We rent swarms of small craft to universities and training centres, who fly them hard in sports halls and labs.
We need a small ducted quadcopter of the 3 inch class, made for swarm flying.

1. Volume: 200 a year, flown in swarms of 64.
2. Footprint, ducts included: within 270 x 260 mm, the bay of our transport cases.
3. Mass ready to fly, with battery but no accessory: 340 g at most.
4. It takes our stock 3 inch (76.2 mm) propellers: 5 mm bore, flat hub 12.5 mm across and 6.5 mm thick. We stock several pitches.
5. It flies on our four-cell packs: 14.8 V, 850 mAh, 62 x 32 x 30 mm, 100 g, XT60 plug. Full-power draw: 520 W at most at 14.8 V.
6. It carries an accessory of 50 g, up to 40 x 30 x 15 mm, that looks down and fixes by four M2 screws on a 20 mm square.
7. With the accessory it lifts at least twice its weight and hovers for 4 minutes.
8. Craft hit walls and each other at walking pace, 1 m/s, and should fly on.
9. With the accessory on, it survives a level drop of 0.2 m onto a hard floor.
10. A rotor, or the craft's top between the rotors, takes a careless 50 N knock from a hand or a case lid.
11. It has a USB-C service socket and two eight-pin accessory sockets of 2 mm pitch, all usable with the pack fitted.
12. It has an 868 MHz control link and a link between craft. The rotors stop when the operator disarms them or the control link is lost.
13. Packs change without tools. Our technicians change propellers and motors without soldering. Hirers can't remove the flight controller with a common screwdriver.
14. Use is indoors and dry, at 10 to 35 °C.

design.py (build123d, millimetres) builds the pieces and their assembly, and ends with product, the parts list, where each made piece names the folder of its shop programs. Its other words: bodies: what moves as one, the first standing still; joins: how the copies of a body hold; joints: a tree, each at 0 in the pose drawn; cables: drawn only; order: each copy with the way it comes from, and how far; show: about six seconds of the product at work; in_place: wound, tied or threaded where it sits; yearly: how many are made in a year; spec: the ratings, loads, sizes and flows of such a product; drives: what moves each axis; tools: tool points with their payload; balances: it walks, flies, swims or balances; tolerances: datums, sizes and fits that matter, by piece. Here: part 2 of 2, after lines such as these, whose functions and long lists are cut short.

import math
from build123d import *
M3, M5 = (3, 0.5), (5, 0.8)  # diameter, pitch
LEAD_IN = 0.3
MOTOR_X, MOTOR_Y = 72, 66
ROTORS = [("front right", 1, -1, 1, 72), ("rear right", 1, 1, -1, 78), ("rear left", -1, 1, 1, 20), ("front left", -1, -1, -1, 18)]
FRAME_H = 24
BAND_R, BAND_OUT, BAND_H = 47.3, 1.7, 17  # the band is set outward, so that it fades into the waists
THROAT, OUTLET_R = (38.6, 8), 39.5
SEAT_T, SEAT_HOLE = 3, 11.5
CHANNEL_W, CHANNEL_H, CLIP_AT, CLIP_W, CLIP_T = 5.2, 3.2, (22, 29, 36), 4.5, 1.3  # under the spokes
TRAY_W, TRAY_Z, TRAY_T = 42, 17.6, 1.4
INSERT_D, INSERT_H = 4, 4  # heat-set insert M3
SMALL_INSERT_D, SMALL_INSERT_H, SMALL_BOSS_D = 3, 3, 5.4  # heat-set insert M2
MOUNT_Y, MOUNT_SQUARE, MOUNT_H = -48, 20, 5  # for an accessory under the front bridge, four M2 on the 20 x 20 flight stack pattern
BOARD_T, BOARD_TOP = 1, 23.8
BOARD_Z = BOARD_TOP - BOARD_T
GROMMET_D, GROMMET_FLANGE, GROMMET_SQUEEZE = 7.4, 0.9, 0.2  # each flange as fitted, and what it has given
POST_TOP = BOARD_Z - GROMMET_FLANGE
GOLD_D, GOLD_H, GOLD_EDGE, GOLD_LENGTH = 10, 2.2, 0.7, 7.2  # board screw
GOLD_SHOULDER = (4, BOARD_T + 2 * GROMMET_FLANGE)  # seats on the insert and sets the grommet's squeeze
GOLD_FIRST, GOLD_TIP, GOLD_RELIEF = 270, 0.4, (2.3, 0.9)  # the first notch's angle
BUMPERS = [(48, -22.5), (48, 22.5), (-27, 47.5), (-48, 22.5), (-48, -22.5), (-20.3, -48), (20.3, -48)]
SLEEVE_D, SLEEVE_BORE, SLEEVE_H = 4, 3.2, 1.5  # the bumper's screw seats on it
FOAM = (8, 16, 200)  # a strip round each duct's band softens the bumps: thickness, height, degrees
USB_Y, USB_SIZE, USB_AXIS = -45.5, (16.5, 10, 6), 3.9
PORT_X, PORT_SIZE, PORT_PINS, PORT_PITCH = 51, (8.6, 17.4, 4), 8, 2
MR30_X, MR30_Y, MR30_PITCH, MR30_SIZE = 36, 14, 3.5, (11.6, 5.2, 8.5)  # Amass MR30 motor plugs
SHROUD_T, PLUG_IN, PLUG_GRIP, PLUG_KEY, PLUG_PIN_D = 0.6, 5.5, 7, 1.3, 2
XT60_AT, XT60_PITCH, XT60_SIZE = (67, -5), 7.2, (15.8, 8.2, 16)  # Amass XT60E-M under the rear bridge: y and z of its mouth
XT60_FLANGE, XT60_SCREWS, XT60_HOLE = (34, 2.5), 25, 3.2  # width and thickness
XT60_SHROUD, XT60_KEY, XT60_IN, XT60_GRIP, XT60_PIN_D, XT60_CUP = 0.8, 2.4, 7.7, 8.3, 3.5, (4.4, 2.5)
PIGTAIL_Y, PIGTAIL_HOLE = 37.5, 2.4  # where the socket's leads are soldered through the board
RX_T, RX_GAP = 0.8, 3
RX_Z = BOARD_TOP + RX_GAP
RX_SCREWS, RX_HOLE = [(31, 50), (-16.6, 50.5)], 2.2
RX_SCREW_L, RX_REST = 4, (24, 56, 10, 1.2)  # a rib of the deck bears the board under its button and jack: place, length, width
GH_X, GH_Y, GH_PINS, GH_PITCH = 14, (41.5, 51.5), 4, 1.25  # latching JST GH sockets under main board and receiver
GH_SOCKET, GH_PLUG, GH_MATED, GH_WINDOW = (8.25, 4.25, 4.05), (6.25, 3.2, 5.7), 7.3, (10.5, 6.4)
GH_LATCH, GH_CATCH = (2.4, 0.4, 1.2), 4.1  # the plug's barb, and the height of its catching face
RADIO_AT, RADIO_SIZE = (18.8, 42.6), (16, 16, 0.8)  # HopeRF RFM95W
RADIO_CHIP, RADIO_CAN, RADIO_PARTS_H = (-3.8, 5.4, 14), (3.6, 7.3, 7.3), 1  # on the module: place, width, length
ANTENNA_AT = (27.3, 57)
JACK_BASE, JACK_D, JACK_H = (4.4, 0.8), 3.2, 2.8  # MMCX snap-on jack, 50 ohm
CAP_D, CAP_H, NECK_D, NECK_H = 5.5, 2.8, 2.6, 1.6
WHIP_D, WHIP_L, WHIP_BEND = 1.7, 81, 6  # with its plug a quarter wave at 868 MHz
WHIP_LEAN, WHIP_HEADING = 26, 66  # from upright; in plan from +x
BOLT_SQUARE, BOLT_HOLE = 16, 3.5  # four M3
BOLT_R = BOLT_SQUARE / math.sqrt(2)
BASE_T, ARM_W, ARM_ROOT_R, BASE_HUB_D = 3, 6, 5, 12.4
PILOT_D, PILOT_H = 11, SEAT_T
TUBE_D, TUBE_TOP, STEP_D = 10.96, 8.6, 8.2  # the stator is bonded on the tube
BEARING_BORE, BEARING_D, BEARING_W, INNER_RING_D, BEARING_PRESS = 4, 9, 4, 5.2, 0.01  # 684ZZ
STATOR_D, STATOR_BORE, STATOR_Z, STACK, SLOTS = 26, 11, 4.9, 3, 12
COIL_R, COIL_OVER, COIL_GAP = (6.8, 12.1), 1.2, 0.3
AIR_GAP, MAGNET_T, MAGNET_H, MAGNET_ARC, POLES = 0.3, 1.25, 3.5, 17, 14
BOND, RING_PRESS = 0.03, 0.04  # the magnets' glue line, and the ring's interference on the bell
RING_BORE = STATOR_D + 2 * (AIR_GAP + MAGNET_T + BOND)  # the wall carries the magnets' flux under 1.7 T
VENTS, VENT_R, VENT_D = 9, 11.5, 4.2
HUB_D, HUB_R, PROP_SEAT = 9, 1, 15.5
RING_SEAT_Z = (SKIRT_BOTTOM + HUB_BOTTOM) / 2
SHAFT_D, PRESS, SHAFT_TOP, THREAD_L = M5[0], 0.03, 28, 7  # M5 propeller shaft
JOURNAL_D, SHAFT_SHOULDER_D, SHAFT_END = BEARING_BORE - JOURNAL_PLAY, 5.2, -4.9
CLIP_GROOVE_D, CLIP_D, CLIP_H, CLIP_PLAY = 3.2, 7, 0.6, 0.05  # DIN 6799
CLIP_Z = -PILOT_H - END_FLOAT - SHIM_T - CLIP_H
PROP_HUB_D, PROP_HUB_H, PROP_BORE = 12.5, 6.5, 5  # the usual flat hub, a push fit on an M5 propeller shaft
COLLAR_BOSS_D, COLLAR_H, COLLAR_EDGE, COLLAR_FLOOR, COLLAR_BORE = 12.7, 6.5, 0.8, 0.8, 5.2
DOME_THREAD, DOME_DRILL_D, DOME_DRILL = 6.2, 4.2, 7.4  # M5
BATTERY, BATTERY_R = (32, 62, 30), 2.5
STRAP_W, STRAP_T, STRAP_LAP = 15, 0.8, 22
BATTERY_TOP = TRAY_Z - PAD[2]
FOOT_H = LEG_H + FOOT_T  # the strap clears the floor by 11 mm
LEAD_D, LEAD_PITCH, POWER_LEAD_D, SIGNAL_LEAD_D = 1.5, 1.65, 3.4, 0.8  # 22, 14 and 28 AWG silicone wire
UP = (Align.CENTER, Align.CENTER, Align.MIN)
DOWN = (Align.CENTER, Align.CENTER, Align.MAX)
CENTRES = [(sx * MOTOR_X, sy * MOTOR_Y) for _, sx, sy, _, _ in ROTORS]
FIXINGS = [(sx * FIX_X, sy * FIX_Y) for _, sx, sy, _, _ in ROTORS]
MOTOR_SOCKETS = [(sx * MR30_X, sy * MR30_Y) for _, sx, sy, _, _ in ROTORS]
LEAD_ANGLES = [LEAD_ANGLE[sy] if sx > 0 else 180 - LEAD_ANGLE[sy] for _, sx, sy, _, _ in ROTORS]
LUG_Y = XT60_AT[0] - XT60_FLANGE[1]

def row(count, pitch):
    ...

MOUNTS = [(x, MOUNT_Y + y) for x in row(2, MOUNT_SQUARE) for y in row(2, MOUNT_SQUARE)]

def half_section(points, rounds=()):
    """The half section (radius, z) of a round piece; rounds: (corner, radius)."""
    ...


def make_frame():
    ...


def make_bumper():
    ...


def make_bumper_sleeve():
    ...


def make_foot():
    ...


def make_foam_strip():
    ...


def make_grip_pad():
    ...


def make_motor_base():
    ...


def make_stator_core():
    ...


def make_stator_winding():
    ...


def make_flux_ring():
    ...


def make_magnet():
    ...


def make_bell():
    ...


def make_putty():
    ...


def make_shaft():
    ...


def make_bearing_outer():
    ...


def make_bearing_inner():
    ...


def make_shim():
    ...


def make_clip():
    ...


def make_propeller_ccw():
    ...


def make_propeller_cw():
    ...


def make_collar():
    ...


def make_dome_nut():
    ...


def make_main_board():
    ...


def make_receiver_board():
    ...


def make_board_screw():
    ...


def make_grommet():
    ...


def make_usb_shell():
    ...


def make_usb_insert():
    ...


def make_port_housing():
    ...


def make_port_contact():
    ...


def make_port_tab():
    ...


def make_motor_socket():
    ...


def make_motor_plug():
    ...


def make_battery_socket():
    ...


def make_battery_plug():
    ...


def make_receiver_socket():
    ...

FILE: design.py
def make_receiver_plug():
    side, (width, barb, ramp) = GH_PLUG[1] / 2, GH_LATCH
    with BuildPart() as plug:  # the leads leave at z = 0; the latch's lever is left off
        Box(*GH_PLUG, align=UP)
        chamfer(plug.edges().group_by(Axis.Z)[-1], LEAD_IN)
        with BuildSketch(Plane.YZ):
            Polygon((side, GH_CATCH), (side + barb, GH_CATCH), (side, GH_CATCH + ramp), align=None)
        extrude(amount=width / 2, both=True)
    return plug.part


def make_radio_module():
    with BuildPart() as module:
        Box(*RADIO_SIZE, align=UP)
        with Locations((RADIO_CHIP[0], 0, RADIO_SIZE[2])):
            Box(*RADIO_CHIP[1:], RADIO_PARTS_H, align=UP)
    return module.part


def make_radio_can():
    with BuildPart() as can:
        with Locations((RADIO_CAN[0], 0, RADIO_SIZE[2])):
            Box(*RADIO_CAN[1:], RADIO_PARTS_H, align=UP)
        fillet(can.edges().group_by(Axis.Z)[-1], LEAD_IN)
    return can.part


def make_antenna_jack():
    with BuildPart() as jack:
        Box(JACK_BASE[0], JACK_BASE[0], JACK_BASE[1], align=UP)
        Cylinder(JACK_D / 2, JACK_H, align=UP)
        chamfer(jack.edges().group_by(Axis.Z)[-1], LEAD_IN)
    return jack.part


def make_antenna_plug():
    r, low, high = CAP_D / 2, JACK_BASE[1], JACK_BASE[1] + CAP_H
    with BuildPart() as plug:
        revolve(half_section([(JACK_D / 2, low), (r, low), (r, high), (NECK_D / 2, high), (NECK_D / 2, high + NECK_H), (WHIP_D / 2, high + NECK_H), (WHIP_D / 2, high), (0, high), (0, JACK_H), (JACK_D / 2, JACK_H)],
                             [((r, high), 0.7)]), Axis.Z)
    return plug.part


def make_antenna_whip():
    foot = JACK_BASE[1] + CAP_H
    with BuildPart() as whip:
        with BuildLine(Plane.XZ) as path:
            stem = Line((0, foot), (0, foot + NECK_H))
            bend = JernArc((0, foot + NECK_H), (0, 1), WHIP_BEND, -WHIP_LEAN)
            PolarLine(bend @ 1, WHIP_L - stem.length - bend.length, direction=bend % 1)
        with BuildSketch(Plane.XY.offset(foot)):
            Circle(WHIP_D / 2)
        sweep(path=path.line)
    return whip.part


def make_battery():
    with BuildPart() as pack:
        Box(*BATTERY, align=DOWN)
        fillet(pack.edges().filter_by(Axis.Y), BATTERY_R)
    return pack.part


def make_strap():
    top, bottom = TRAY_Z + TRAY_T, BATTERY_TOP - BATTERY[2]
    with BuildPart() as strap:
        with BuildSketch(Plane.XZ) as loop:
            with Locations((0, (top + bottom) / 2)):
                Rectangle(BATTERY[0] + 2 * STRAP_T, top - bottom + 2 * STRAP_T)
                Rectangle(BATTERY[0], top - bottom, mode=Mode.SUBTRACT)
            levels = loop.vertices().group_by(Axis.Y)
            for corners, radius in zip(levels, (BATTERY_R + STRAP_T, BATTERY_R, STRAP_T / 2, STRAP_T * 1.5)):
                fillet([loop.vertices().sort_by_distance(v)[0] for v in corners], radius)
            with Locations((0, bottom - STRAP_T)):  # where hooks and loops overlap
                Rectangle(STRAP_LAP, STRAP_T, align=(Align.CENTER, Align.MAX))
        extrude(amount=STRAP_W / 2, both=True)
    return strap.part


# ---------------------------------------------------------------- standard fasteners
def button_screw(d, length, head_d, head_h, key):
    with BuildPart() as screw:
        with BuildSketch(Plane.XZ):
            with BuildLine():
                Polyline((key * 0.62, head_h), (0, head_h), (0, -length), (d * 0.4, -length), (d / 2, d / 10 - length), (d / 2, 0), (head_d / 2, 0), (head_d / 2, head_h * 0.15))
                RadiusArc((key * 0.62, head_h), (head_d / 2, head_h * 0.15), head_d / 2)
            make_face()
        revolve(axis=Axis.Z)
        with BuildSketch(Plane.XY.offset(head_h)):
            RegularPolygon(key / 2, 6, major_radius=False)
        extrude(amount=-head_h * 0.65, mode=Mode.SUBTRACT)
    return screw.part


def make_screw_m3():
    return button_screw(3, 6, 5.7, 1.65, 2)  # ISO 7380


def make_screw_m2():
    with BuildPart() as screw:  # ISO 7045
        Cylinder(2, 1.6, align=UP)
        fillet(screw.edges().group_by(Axis.Z)[-1], 0.8)
        Cylinder(1, RX_SCREW_L, align=DOWN)
        with Locations((0, 0, 1.6)):
            for turn in (0, 90):
                Box(2, 0.5, 1, rotation=(0, 0, turn), align=DOWN, mode=Mode.SUBTRACT)
    return screw.part


def insert(d, outside, length):
    with BuildPart() as bush:
        Cylinder(outside / 2, length, align=DOWN)
        Cylinder(d / 2, length, align=DOWN, mode=Mode.SUBTRACT)
    return bush.part


def make_insert_m3():
    return insert(3, INSERT_D, INSERT_H)


def make_insert_m2():
    return insert(2, SMALL_INSERT_D, SMALL_INSERT_H)


# ---------------------------------------------------------------- places
def at(x, y, z, turn=0):
    """A place given from the frame's underside."""
    return Pos(x, y, FOOT_H + z) * Rot(0, 0, turn)


STATORS = [at(x, y, SEAT_T, lead) for (x, y), lead in zip(CENTRES, LEAD_ANGLES)]
SPINDLES = [at(x, y, SEAT_T, rotor[4]) for (x, y), rotor in zip(CENTRES, ROTORS)]
BEARING_LEVELS = (-PILOT_H, TUBE_TOP - BEARING_W)
COLLAR_Z = PROP_SEAT + PROP_HUB_H
PORTS = [at(PORT_X, 0, BOARD_TOP), at(-PORT_X, 0, BOARD_TOP, 180)]
ANTENNA, RADIO = at(*ANTENNA_AT, RX_Z + RX_T), at(*RADIO_AT, RX_Z + RX_T)
LINK_SOCKETS = [at(GH_X, y, z) for y, z in zip(GH_Y, (BOARD_Z, RX_Z))]
INLET = at(0, *XT60_AT) * Rot(-90, 0, 0)

if __name__ == "__main__":
    frame, bumper, foot, grip_pad, foam_strip = make_frame(), make_bumper(), make_foot(), make_grip_pad(), make_foam_strip()
    motor_base, stator_core, stator_winding = make_motor_base(), make_stator_core(), make_stator_winding()
    flux_ring, magnet, bell, putty, shaft = make_flux_ring(), make_magnet(), make_bell(), make_putty(), make_shaft()
    bearing_outer, bearing_inner, shim, clip = make_bearing_outer(), make_bearing_inner(), make_shim(), make_clip()
    propeller_cw, propeller_ccw, collar, dome_nut = make_propeller_cw(), make_propeller_ccw(), make_collar(), make_dome_nut()
    main_board, receiver_board, board_screw, grommet = make_main_board(), make_receiver_board(), make_board_screw(), make_grommet()
    usb_shell, usb_insert, port_housing, port_contact, port_tab = make_usb_shell(), make_usb_insert(), make_port_housing(), make_port_contact(), make_port_tab()
    motor_socket, motor_plug, battery_socket, battery_plug = make_motor_socket(), make_motor_plug(), make_battery_socket(), make_battery_plug()
    radio_module, radio_can, receiver_socket, receiver_plug = make_radio_module(), make_radio_can(), make_receiver_socket(), make_receiver_plug()
    antenna_jack, antenna_plug, antenna_whip = make_antenna_jack(), make_antenna_plug(), make_antenna_whip()
    battery, strap, bumper_sleeve = make_battery(), make_strap(), make_bumper_sleeve()
    screw_m3, screw_m2, insert_m3, insert_m2 = make_screw_m3(), make_screw_m2(), make_insert_m3(), make_insert_m2()
    assembly = Compound(children=[
        at(0, 0, 0) * frame,  # Frame-1
        *[place * motor_base for place in STATORS],  # Motor base
        *[place * stator_core for place in STATORS],  # Stator core
        *[place * stator_winding for place in STATORS],  # Stator winding
        *[place * Pos(0, 0, z) * bearing_outer for place in STATORS for z in BEARING_LEVELS],  # Bearing outer ring
        *[place * Pos(0, 0, z) * bearing_inner for place in STATORS for z in BEARING_LEVELS],  # Bearing inner ring
        *[place * flux_ring for place in SPINDLES],  # Flux ring
        *[place * bell for place in SPINDLES],  # Bell
        *[place * Rot(0, 0, k * 360 / POLES) * magnet for place in SPINDLES for k in range(POLES)],  # Magnet
        *[place * putty for place in SPINDLES],  # Balancing putty
        *[place * shaft for place in SPINDLES],  # Shaft
        *[place * Pos(0, 0, CLIP_Z + CLIP_H) * shim for place in SPINDLES],  # Shim
        *[Pos(x, y, FOOT_H + SEAT_T + CLIP_Z) * clip for x, y in CENTRES],  # Shaft clip
        *[place * Pos(0, 0, PROP_SEAT) * propeller_cw for place in SPINDLES[1::2]],  # Propeller CW
        *[place * Pos(0, 0, PROP_SEAT) * propeller_ccw for place in SPINDLES[0::2]],  # Propeller CCW
        *[place * Pos(0, 0, COLLAR_Z) * collar for place in SPINDLES],  # Collar
        *[place * Pos(0, 0, COLLAR_Z + COLLAR_FLOOR) * dome_nut for place in SPINDLES],  # Dome nut
        *[place * Rot(0, 0, 45 + 90 * k) * Pos(BOLT_R, 0, -SEAT_T) * Rot(180, 0, 0) * screw_m3 for place in STATORS for k in range(4)],  # Motor screw
        *[Pos(x, y, 0) * foot for x, y in CENTRES],  # Foot
        *[at(sx * (MOTOR_X + BAND_OUT), sy * (MOTOR_Y + BAND_OUT), 0, math.degrees(math.atan2(sy, sx)) - FOAM[2] / 2) * foam_strip for _, sx, sy, _, _ in ROTORS],  # Foam strip
        at(0, 0, BOARD_Z) * main_board,  # Main board-1
        *[at(x, y, BOARD_Z) * grommet for x, y in FIXINGS],  # Grommet
        *[at(x, y, BOARD_TOP + GROMMET_FLANGE) * board_screw for x, y in FIXINGS],  # Board screw
        *[at(x, y, POST_TOP) * insert_m3 for x, y in FIXINGS],  # Insert M3
        *[at(x, y, FRAME_H) * insert_m3 for x, y in BUMPERS],  # Insert M3
        *[INLET * Pos(x, 0, -XT60_FLANGE[1]) * insert_m3 for x in row(2, XT60_SCREWS)],  # Insert M3
        *[at(x, y, FRAME_H) * bumper for x, y in BUMPERS],  # Bumper
        *[at(x, y, FRAME_H) * bumper_sleeve for x, y in BUMPERS],  # Bumper sleeve
        *[at(x, y, FRAME_H + SLEEVE_H) * screw_m3 for x, y in BUMPERS],  # Bumper screw
        at(0, USB_Y, BOARD_TOP) * usb_shell,  # USB socket shell-1
        at(0, USB_Y, BOARD_TOP) * usb_insert,  # USB socket insert-1
        *[place * port_housing for place in PORTS],  # Side socket
        *[place * Pos(0, y, 0) * port_contact for place in PORTS for y in row(PORT_PINS, PORT_PITCH)],  # Side socket contact
        *[place * Rot(0, 0, turn) * Pos(0, PORT_SIZE[1] / 2, 0) * port_tab for place in PORTS for turn in (0, 180)],  # Side socket tab
        *[at(x, y, BOARD_Z, 90) * motor_socket for x, y in MOTOR_SOCKETS],  # Motor socket
        *[at(x, y, BOARD_Z - MR30_SIZE[2], 90) * motor_plug for x, y in MOTOR_SOCKETS],  # Motor plug
        INLET * battery_socket,  # Battery socket-1
        INLET * battery_plug,  # Battery plug-1
        *[INLET * Pos(x, 0, 0) * screw_m3 for x in row(2, XT60_SCREWS)],  # Socket screw
        *[place * receiver_socket for place in LINK_SOCKETS],  # Receiver socket
        *[place * Pos(0, 0, -GH_MATED) * receiver_plug for place in LINK_SOCKETS],  # Receiver plug
        at(0, 0, RX_Z) * receiver_board,  # Receiver board-1
        RADIO * radio_module,  # Radio module-1
        RADIO * radio_can,  # Radio module can-1
        *[at(x, y, RX_Z) * insert_m2 for x, y in RX_SCREWS],  # Insert M2
        *[at(x, y, 0) * Rot(180, 0, 0) * insert_m2 for x, y in MOUNTS],  # Insert M2
        *[at(x, y, RX_Z + RX_T) * screw_m2 for x, y in RX_SCREWS],  # Receiver screw
        ANTENNA * antenna_jack,  # Antenna jack-1
        ANTENNA * antenna_plug,  # Antenna plug-1
        ANTENNA * Rot(0, 0, WHIP_HEADING) * antenna_whip,  # Antenna whip-1
        at(0, 0, BATTERY_TOP) * grip_pad,  # Grip pad-1
        at(0, 0, BATTERY_TOP) * battery,  # Battery-1
        at(0, 0, 0) * strap,  # Battery strap-1
    ])


# ---------------------------------------------------------------- product
def copies(name, first, last=None):
    return [f"{name}-{k}" for k in range(first, (last or first) + 1)]


def share(name, n, each):
    """The copies of a piece that belong to motor n."""
    return copies(name, (n - 1) * each + 1, n * each)


def propeller_of(n):
    return f"Propeller {'CCW' if n % 2 else 'CW'}-{(n + 1) // 2}"


def thread(male, d, pitch, z0, z1, x=0, y=0):
    return {"male": male, "d": d, "pitch": pitch, "from": [x, y, z0], "to": [x, y, z1]}


def motor_leads(n):
    """Three phases: from the winding down through the seat, along the spoke, and up into the plug."""
    place, (x, y), (_, sx, sy, _, _) = STATORS[n - 1], MOTOR_SOCKETS[n - 1], ROTORS[n - 1]
    out = Vector(1, 0, 0).rotate(Axis.Z, LEAD_ANGLES[n - 1])
    level = CLIP_T + LEAD_D / 2 + 0.15
    plug_end = FOOT_H + BOARD_Z - MR30_SIZE[2] - PLUG_GRIP
    leads = []
    for across, pin in ((-1, 0), (0, 1), (1, -1)):
        on_spoke = lambda r, z: tuple((place * Pos(r, across * LEAD_PITCH, z)).position)
        pin_y = y + sy * pin * MR30_PITCH
        leads.append({"d": LEAD_D, "finish": "black rubber", "through": [
            ["frame", on_spoke(COIL_R[1] - 2, STATOR_Z - COIL_OVER), (0, 0, -1)],
            ["frame", on_spoke(COIL_R[1] + 3.2, level - SEAT_T), tuple(out)],
            ["frame", on_spoke(OUTLET_R + 1.5, level - SEAT_T), tuple(out)],
            ["frame", (x + sy * across * LEAD_PITCH, pin_y + sy * 5.4, FOOT_H + level), (0, -sy, 0)],
            ["frame", (x, pin_y, plug_end), (0, 0, 1)]]})
    return leads


def battery_lead(x, colour):
    """From the pack's rear end, past the socket's flange and round into the plug, with slack to pull it."""
    side, z, bend = math.copysign(1, x), FOOT_H + XT60_AT[1], 3.1 * POWER_LEAD_D
    plug_end = XT60_AT[0] + XT60_GRIP + XT60_CUP[1]
    return {"d": POWER_LEAD_D, "finish": f"{colour} rubber", "through": [
        ["frame", (side * (BATTERY[0] / 2 - POWER_LEAD_D), BATTERY[1] / 2, z), (0, 1, 0)], ["frame", (x + side * 2 * bend, LUG_Y, z), (0, 1, 0)], ["frame", (x + side * 2 * bend, plug_end, z), (0, 1, 0)],
        ["frame", (x + side * bend, plug_end + bend, z), (-side, 0, 0)], ["frame", (x, plug_end, z), (0, -1, 0)]]}


def pigtail(x, colour):
    """From the battery socket up through the belly into the board."""
    z, socket_end = FOOT_H + XT60_AT[1], XT60_AT[0] - XT60_SIZE[2] - XT60_CUP[1]
    return {"d": POWER_LEAD_D, "finish": f"{colour} rubber", "through": [
        ["frame", (x, socket_end, z), (0, -1, 0)], ["frame", (x, PIGTAIL_Y, z + socket_end - PIGTAIL_Y), (0, 0, 1)], ["frame", (x, PIGTAIL_Y, FOOT_H + BOARD_Z), (0, 0, 1)]]}


def receiver_lead(x, colour):
    """A loose bow between the damped main board and the receiver on the frame."""
    low, high = FOOT_H + BOARD_Z - GH_MATED, FOOT_H + RX_Z - GH_MATED
    return {"d": SIGNAL_LEAD_D, "finish": f"{colour} rubber", "through": [
        ["frame", (GH_X + x, GH_Y[0], low), (0, 0, -1)], ["frame", (GH_X + x, sum(GH_Y) / 2, low - (GH_Y[1] - GH_Y[0]) / 2), (0, 1, 0)],
        ["frame", (GH_X + x, GH_Y[1], low), (0, 0, 1)], ["frame", (GH_X + x, GH_Y[1], high), (0, 0, 1)]]}


def motor_steps(n):
    outer, inner = share("Bearing outer ring", n, 2), share("Bearing inner ring", n, 2)
    inward = list(Vector(-2, 0, 0).rotate(Axis.Z, ROTORS[n - 1][4] + 180 / VENTS))
    return [
        {"group": f"rotor {n}", "steps": [
            {"put": [f"Flux ring-{n}"]},
            {"put": [f"Bell-{n}"], "from": BELOW, "travel": 15},
            {"put": share("Magnet", n, POLES), "from": BELOW, "travel": 8},
            {"put": [f"Shaft-{n}"], "from": BELOW, "travel": 28},
            {"put": [f"Balancing putty-{n}"], "path": [inward, [0, 0, -8]]}]},  # dabbed in soft, until the rotor spun on its journal is balanced to 0.03 g mm, grade G6.3
        {"group": f"motor {n}", "steps": [
            {"put": [f"Motor base-{n}"]},
            {"put": [outer[0], inner[0]], "from": BELOW, "travel": 6},
            {"put": [outer[1], inner[1]], "from": ABOVE, "travel": 6},
            {"put": [f"Stator core-{n}", f"Stator winding-{n}"], "from": ABOVE, "travel": 8},
            {"put": [f"@rotor {n}"], "from": ABOVE, "travel": 16},  # its oiled journal slides in, held back against the magnets' pull
            {"put": [f"Shim-{n}"], "from": BELOW, "travel": 4},
            {"put": [f"Shaft clip-{n}"], "from": [-1, 0, 0], "travel": 8}]},
        {"put": [f"@motor {n}"], "from": ABOVE, "travel": 30},
        {"put": share("Motor screw", n, 4), "from": BELOW, "travel": 12}]


def propeller_steps(n):
    return [
        {"put": [propeller_of(n)], "from": ABOVE, "travel": 16},  # tried first on a propeller balancer, and sanded under its heavy blade to 0.02 g mm
        {"group": f"propeller nut {n}", "steps": [{"put": [f"Collar-{n}"]}, {"put": [f"Dome nut-{n}"], "from": ABOVE, "travel": 8}]},
        {"put": [f"@propeller nut {n}"], "from": ABOVE, "travel": 10}]


def spin(*turns):
    """Each rotor's angle after so many turns in its own sense."""
    return {name: sense * 360 * t for (name, _, _, sense, _), t in zip(ROTORS, turns)}


ABOVE, BELOW, BEHIND, MOTORS = [0, 0, 1], [0, 0, -1], [0, 1, 0], (1, 2, 3, 4)
PEAK_TORQUE, BLADE_THRUST = 0.03, 3.3  # N m and N a rotor; cup and spokes take back a sixth of the thrust
PROPELLER = "propeller 3 x 1.5 inch, four blades, polycarbonate, 5 mm bore"
STATOR = "wound brushless motor stator 2603, 12 slots, insulated 0.2 mm laminations, 2900 KV, 16.8 V 12 A, three leads"
BEARING = "ball bearing 684ZZ 4 x 9 x 4"
USB = "USB type C socket, 16 contacts, raised, shielded, surface mount"
PORT = "board socket, 8 pins, 2 mm pitch, side entry"
WHIP = "whip antenna 868 MHz with MMCX plug"
LORA = "LoRa radio module RFM95W-868S2, SX1276, 3.3 V"
INSERTS = copies("Insert M3", 1, 13) + copies("Insert M2", 1, 6)
INSERT_SCREWS = copies("Board screw", 1, 4) + copies("Bumper screw", 1, 7) + copies("Socket screw", 1, 2) + copies("Receiver screw", 1, 2)

product = {
    "name": "Ducted swarm quadcopter, 3 inch",
    "yearly": 200,
    "pieces": {
        "Frame": {"folder": "frame", "material": "PA12", "finish": "#2b2c2f plastic"},
        "Collar": {"folder": "collar", "material": "aluminium 6061-T6", "finish": "black anodised"},
        "Dome nut": {"folder": "dome_nut", "material": "aluminium 7075-T6", "finish": "polished aluminium", "threads": [thread(False, *M5, 0, DOME_THREAD)]},
        "Bell": {"folder": "bell", "material": "aluminium 7075-T6", "finish": "black anodised"},
        "Flux ring": {"folder": "flux_ring", "material": "mild steel S235", "finish": "nickel"},
        "Shaft": {"folder": "shaft", "material": "alloy steel 42CrMo4", "finish": "blackened steel",  # bar as sold, quenched and tempered to 30 HRC
                  "threads": [thread(True, *M5, SHAFT_TOP - THREAD_L, SHAFT_TOP)]},
        "Motor base": {"folder": "motor_base", "material": "aluminium 7075-T6", "finish": "black anodised",
                       "threads": [thread(False, *M3, 0, BASE_T, x, y) for x in row(2, BOLT_SQUARE) for y in row(2, BOLT_SQUARE)]},
        "Board screw": {"folder": "board_screw", "material": "aluminium 7075-T6", "finish": "gold anodised", "threads": [thread(True, *M3, -GOLD_LENGTH, -GOLD_SHOULDER[1] - GOLD_RELIEF[1])]},
        "Main board": {"folder": "main_board", "material": "FR4", "finish": "green"},
        "Receiver board": {"folder": "receiver_board", "material": "FR4", "finish": "black"},
        "Bumper": {"folder": "bumper", "material": "rubber EPDM", "finish": "black rubber"},
        "Foot": {"folder": "foot", "material": "rubber EPDM", "finish": "black rubber"},
        "Grip pad": {"folder": "grip_pad", "material": "rubber EPDM", "finish": "black rubber"},
        "Propeller CW": {"bought": f"{PROPELLER}, clockwise", "material": "PC", "finish": "clear #6a6c70 plastic"},
        "Propeller CCW": {"bought": f"{PROPELLER}, anticlockwise", "material": "PC", "finish": "clear #6a6c70 plastic"},
        "Stator core": {"bought": STATOR, "material": "silicon steel", "finish": "blackened steel", "grams": 5.5},
        "Stator winding": {"bought": STATOR, "material": "copper", "finish": "copper", "grams": 4},
        "Magnet": {"bought": "arc magnet N42SH, 1.25 x 3.5, 17 degrees", "material": "neodymium", "finish": "nickel", "grams": 0.136},
        "Balancing putty": {"bought": "epoxy balancing putty", "material": "epoxy resin", "finish": "blue plastic", "grams": 0.01},  # how much and where, the balancing machine says
        "Bearing outer ring": {"bought": BEARING, "material": "bearing steel", "finish": "steel", "grams": 0.75},
        "Bearing inner ring": {"bought": BEARING, "material": "bearing steel", "finish": "steel", "grams": 0.25},
        "Shim": {"bought": "shim washer 4 x 5.5 x 0.2, brass", "material": "brass", "finish": "brass"},
        "Shaft clip": {"bought": "DIN6799 3.2"},
        "Motor screw": {"bought": "ISO7380 M3x6", "finish": "blackened steel"},
        "Bumper screw": {"bought": "ISO7380 M3x6", "material": "aluminium 7075-T6", "finish": "black anodised"},
        "Bumper sleeve": {"bought": "distance sleeve 4 x 3.2 x 1.5, aluminium", "material": "aluminium 6061-T6", "finish": "black anodised"},
        "Socket screw": {"bought": "ISO7380 M3x6", "finish": "blackened steel"},
        "Receiver screw": {"bought": "ISO7045 M2x4"},
        "Insert M3": {"bought": "INSERT M3x4"},
        "Insert M2": {"bought": "INSERT M2x3"},
        "Grommet": {"bought": "silicone damping grommet, bore 4, for a 5 mm hole in a 1 mm board", "material": "silicone", "finish": "black rubber", "grams": 0.08},
        "USB socket shell": {"bought": USB, "material": "stainless steel", "finish": "nickel", "grams": 0.9},
        "USB socket insert": {"bought": USB, "material": "PA6", "finish": "black plastic", "grams": 0.8},
        "Side socket": {"bought": PORT, "material": "PA6", "finish": "black plastic", "grams": 0.5},
        "Side socket contact": {"bought": PORT, "material": "phosphor bronze", "finish": "tin", "grams": 0.04},
        "Side socket tab": {"bought": PORT, "material": "brass", "finish": "tin", "grams": 0.06},
        "Motor socket": {"bought": "MR30 board socket, 3 pins, 15 A", "material": "PA6", "finish": "black plastic", "grams": 1},
        "Motor plug": {"bought": "MR30 cable plug, 3 pins, 15 A", "material": "PA6", "finish": "black plastic", "grams": 1},
        "Battery socket": {"bought": "XT60E-M panel socket, 2 pins, 30 A steady, 60 A peak", "material": "PA6", "finish": "yellow plastic", "grams": 4.3},
        "Battery plug": {"bought": "XT60 cable plug, 2 pins, 30 A steady, 60 A peak", "material": "PA6", "finish": "yellow plastic", "grams": 3.3},
        "Radio module": {"bought": LORA, "material": "FR4", "finish": "#2e2f32 plastic", "grams": 0.7},
        "Radio module can": {"bought": LORA, "material": "nickel silver", "finish": "nickel", "grams": 0.15},
        "Receiver socket": {"bought": "JST GH board socket BM04B-GHS-TBT, 4 pins, 1.25 mm pitch", "material": "PA6", "finish": "white plastic", "grams": 0.15},
        "Receiver plug": {"bought": "JST GH cable plug GHR-04V-S, 4 pins, latching", "material": "PA6", "finish": "white plastic", "grams": 0.08},
        "Antenna jack": {"bought": "MMCX jack, 50 ohm, surface mount", "material": "brass", "finish": "gold", "grams": 0.25},
        "Antenna plug": {"bought": WHIP, "material": "brass", "finish": "gold", "grams": 0.45},
        "Antenna whip": {"bought": WHIP, "material": "sheathed steel wire", "finish": "#3a3835 plastic", "grams": 0.5},
        "Battery": {"bought": "lithium polymer battery pack 4S 14.8 V 850 mAh 75C, with power and balance leads", "material": "lithium polymer cells", "finish": "dark grey plastic", "grams": 100},  # the balance lead serves the charger only, and is tucked under the strap undrawn
        "Battery strap": {"bought": "hook-and-loop battery strap 15 x 150", "material": "fabric", "finish": "black fabric", "grams": 1.5},
        "Foam strip": {"bought": "self-adhesive closed-cell polyethylene foam strip 16 x 8 x 180, 33 kg/m3, 0.1 MPa at half its thickness", "material": "polyethylene foam", "finish": "black rubber", "grams": 0.8},
    },
    "bodies": {"frame": ["Frame-1"], **{
        f"rotor {n}": [f"Bell-{n}", f"Flux ring-{n}", f"Balancing putty-{n}", f"Shaft-{n}", f"Shim-{n}", f"Shaft clip-{n}", f"Collar-{n}", f"Dome nut-{n}", propeller_of(n), *share("Magnet", n, POLES), *share("Bearing inner ring", n, 2)] for n in MOTORS}},

    "joins": [
        *[[f"Stator core-{n}", f"Motor base-{n}", "glue"] for n in MOTORS],
        *[[ring, f"Motor base-{n}", "press"] for n in MOTORS for ring in share("Bearing outer ring", n, 2)],  # a light press onto the step, with retaining compound
        *[[f"Bell-{n}", f"Flux ring-{n}", "press"] for n in MOTORS],  # a light press up to the ring's lip, with retaining compound
        *[[f"Balancing putty-{n}", f"Bell-{n}", "glue"] for n in MOTORS],
        *[[pole, f"Flux ring-{n}", "glue"] for n in MOTORS for pole in share("Magnet", n, POLES)],
        *[[f"Shaft-{n}", f"Bell-{n}", "press"] for n in MOTORS],
        *[[f"Shaft clip-{n}", f"Shaft-{n}", "snap"] for n in MOTORS],
        *[[f"Dome nut-{n}", f"Collar-{n}", "press"] for n in MOTORS],
        *[[f"Dome nut-{n}", f"Shaft-{n}", "glue"] for n in MOTORS],  # tightened to 0.6 N m on a dry, removable thread lock that doesn't craze polycarbonate
        *[[screw, f"Motor base-{n}", "glue"] for n in MOTORS for screw in share("Motor screw", n, 4)],  # tightened to 0.2 N m on removable thread lock
        *[[screw, bush, "glue"] for screw, bush in zip(INSERT_SCREWS, INSERTS)],  # removable thread lock
        *[[bush, "Frame-1", "press"] for bush in INSERTS],  # knurled, and melted in with a hot tip
        *[[f"Foot-{n}", "Frame-1", "snap"] for n in MOTORS], ["Grip pad-1", "Frame-1", "glue"],
        *[[f"Foam strip-{n}", "Frame-1", "glue"] for n in MOTORS],
        *[[f"Grommet-{n}", "Main board-1", "snap"] for n in MOTORS],
        *[[part, "Main board-1", "solder"] for part in copies("Motor socket", 1, 4) + copies("Side socket contact", 1, 16) + copies("Side socket tab", 1, 4)],
        *[[f"{part}-1", "Main board-1", "solder"] for part in ("USB socket shell", "Receiver socket")],
        *[[part, "Receiver board-1", "solder"] for part in ("Receiver socket-2", "Radio module-1", "Antenna jack-1")],
        *[[f"Motor plug-{n}", f"Motor socket-{n}", "press"] for n in MOTORS],  # plugged by hand, and held by sprung contacts
        ["Battery plug-1", "Battery socket-1", "press"],  # plugged by hand, and held by sprung contacts
        *[[f"Receiver plug-{n}", f"Receiver socket-{n}", "snap"] for n in (1, 2)],
        ["Antenna plug-1", "Antenna jack-1", "press"],  # a spring ring inside snaps on, and lets the whip swivel
        ["Battery strap-1", "Battery-1", "tie"], ["Battery strap-1", "Frame-1", "tie"],  # drawn tight, and closed by hooks and loops
    ],
    "joints": [{"name": rotor[0], "type": "hinge", "on": "frame", "moves": f"rotor {n}", "at": [x, y, FOOT_H + SEAT_T + STATOR_Z], "axis": ABOVE} for n, rotor, (x, y) in zip(MOTORS, ROTORS, CENTRES)],
    # 2900 rpm/V is 0.0033 N m an ampere: 0.02 N m at 6.6 A, 0.03 at 9.7 A
    # A propeller takes 0.01 N m in hover, near 21,000 rpm, and 0.027 at 35,000, where it lifts 2.7 N
    "drives": [{"joint": rotor[0], "by": [f"Stator core-{n}", f"Flux ring-{n}"], "rated": 0.02, "peak": PEAK_TORQUE, "speed": 35000 * 6} for n, rotor in zip(MOTORS, ROTORS)],
    "tools": [{"on": "Frame-1", "at": [0, MOUNT_Y, FOOT_H], "payload_kg": 0.05}],  # an accessory of up to 40 x 30 x 15 screws to the four free inserts under the front bridge
    "balances": True,
    "tolerances": {"Shaft": {"features": [{"at": [JOURNAL_D / 2, 0, TUBE_TOP / 2], "size": "h5", "ra": 0.4}]},  # 0.002 to 0.015 of play in a bearing's bore
                   "Bell": {"features": [{"at": [(RING_BORE + RING_PRESS) / 2, 0, RING_SEAT_Z], "size": "h7"}]},  # every ring grips its bell
                   "Flux ring": {"features": [{"at": [RING_BORE / 2, 0, RING_SEAT_Z], "size": "H7"}]}},  # before plating
    # Rails
    #   VBAT 14.8 V (16.8 full), 6.7 A in hover, 34 A at most by the firmware's cap, 39 A at peak torque without it: pack (64 A), 14 AWG leads, XT60 (60 A peak), pigtail, three 15 A fuses side by side, shunt, planes of the main board
    #   Return: straight to the pack. Nothing cuts the supply in flight: the processor reads volts and amperes, warns at 3.5 V a cell and lands at 3.3
    #   5 V, 1.8 A at most of a 2 A step-down converter from VBAT: each side socket through its own 0.5 A current limiter, and its regulator; through a 2 A diode the receiver (0.15 A) and the 3.3 V converter (0.35 A)
    #   3.3 V, 0.4 A of a 2 A step-down converter from 5 V, or from USB on the bench: processor, sensors, flash, mesh radio and the four motor controllers. It does not leave the board
    #   3.3 V 0.15 A at each side socket: its own short-proof regulator from 5 V
    #   The pack is charged and balanced outside the craft; USB does not reach it
    # Motors 1 to 4: each its own controller, which stops a stalled rotor, gate driver and six 35 A MOSFETs; 15 A MR30 plug; three 22 AWG leads, 8.7 A at full speed
    # Rotor position: back-EMF on the same leads. Braking: the low MOSFETs short the phases
    # Gyroscope, magnetometer, barometer, voltage, current and the board's temperature: on the main board
    # Receiver: 5 V, ground, transmit and receive on four 28 AWG leads with a JST GH plug at each end
    # Stop: the arm switch on the radio, link loss or the watchdog opens the buffer in the four throttle lines; the XT60 isolates
    # The cap, the warning and the stop need the processor's firmware, which is no part of this design
    "cables": [*[lead for n in MOTORS for lead in motor_leads(n)],
               *[lead(x, colour) for lead in (battery_lead, pigtail) for x, colour in zip(row(2, XT60_PITCH), ("red", "black"))],
               *[receiver_lead(x, colour) for x, colour in zip(row(GH_PINS, GH_PITCH), ("red", "black", "white", "yellow"))]],
    "order": [
        {"put": ["Frame-1"]},
        {"put": copies("Insert M3", 1, 11) + copies("Insert M2", 1, 2), "from": ABOVE, "travel": 10},
        {"put": copies("Insert M3", 12, 13), "from": BEHIND, "travel": 10},
        {"put": copies("Insert M2", 3, 6), "from": BELOW, "travel": 10},
        {"put": ["Grip pad-1"], "from": BELOW, "travel": 25},
        *[step for n in MOTORS for step in motor_steps(n)],
        {"put": copies("Foot", 1, 4), "from": BELOW, "travel": 8},
        {"put": copies("Foam strip", 1, 4), "from": BELOW, "travel": 20},
        {"group": "receiver", "steps": [
            {"put": ["Receiver board-1"]},
            {"put": ["Receiver socket-2"], "from": BELOW, "travel": 5},
            {"put": ["Radio module-1", "Radio module can-1"], "from": ABOVE, "travel": 5},
            {"put": ["Antenna jack-1"], "from": ABOVE, "travel": 5},
            {"put": ["Receiver plug-2"], "from": BELOW, "travel": 8}]},
        {"group": "electronics", "steps": [
            {"put": ["Main board-1"]},
            {"put": ["USB socket shell-1", "USB socket insert-1"], "from": ABOVE, "travel": 8},
            *[{"put": [f"Side socket-{n}", *share("Side socket contact", n, PORT_PINS), *share("Side socket tab", n, 2)], "from": ABOVE, "travel": 8} for n in (1, 2)],
            {"put": copies("Motor socket", 1, 4) + ["Receiver socket-1"], "from": BELOW, "travel": 6},
            {"put": copies("Grommet", 1, 4), "from": BELOW, "travel": 6}]},
        {"put": ["@electronics"], "from": ABOVE, "travel": 30},
        {"put": copies("Board screw", 1, 4), "from": ABOVE, "travel": 12},
        {"put": ["Battery socket-1"], "from": BELOW, "travel": 15},  # it came through the belly with the board, on its pigtail
        {"put": copies("Socket screw", 1, 2), "from": BEHIND, "travel": 12},
        {"put": ["@receiver"], "from": ABOVE, "travel": 12},
        {"put": copies("Receiver screw", 1, 2), "from": ABOVE, "travel": 12},
        {"put": copies("Motor plug", 1, 4) + ["Receiver plug-1"], "from": BELOW, "travel": 25},
        {"put": copies("Bumper", 1, 7), "from": ABOVE, "travel": 10},
        {"put": copies("Bumper sleeve", 1, 7), "from": ABOVE, "travel": 10},
        {"put": copies("Bumper screw", 1, 7), "from": ABOVE, "travel": 16},
        *[step for n in MOTORS for step in propeller_steps(n)],
        {"put": ["Antenna plug-1", "Antenna whip-1"], "from": ABOVE, "travel": 8},
        {"put": ["Battery-1"], "from": BELOW, "travel": 40},
        {"put": ["Battery strap-1"], "in_place": "threaded"},  # it is threaded through the tray before the board goes in, and only closed here
        {"put": ["Battery plug-1"], "from": BEHIND, "travel": 12},
    ],
    "show": [
        {"light": True, "move": spin(0.5, 0.5, 0.5, 0.5), "seconds": 1},
        {"move": spin(3, 3, 3, 3), "seconds": 1.5, "steady": True},
        {"move": spin(5, 6, 6, 5), "seconds": 1.2, "steady": True},
        {"move": spin(7, 8, 9, 8), "seconds": 1.2, "steady": True},
        {"move": spin(10, 10, 12, 10), "seconds": 1.2, "steady": True},  # yaw
    ],
    "spec": {"grams": 340,
             "volts": 14.8, "watts": 520, "mates": [["Frame-1", f"holes {MOUNT_SQUARE}"]],
             "loads": [*[{"joint": rotor[0], "newton_metres": PEAK_TORQUE} for rotor in ROTORS], *[{"on": propeller_of(n), "newtons": BLADE_THRUST, "way": ABOVE} for n in MOTORS]]},
}
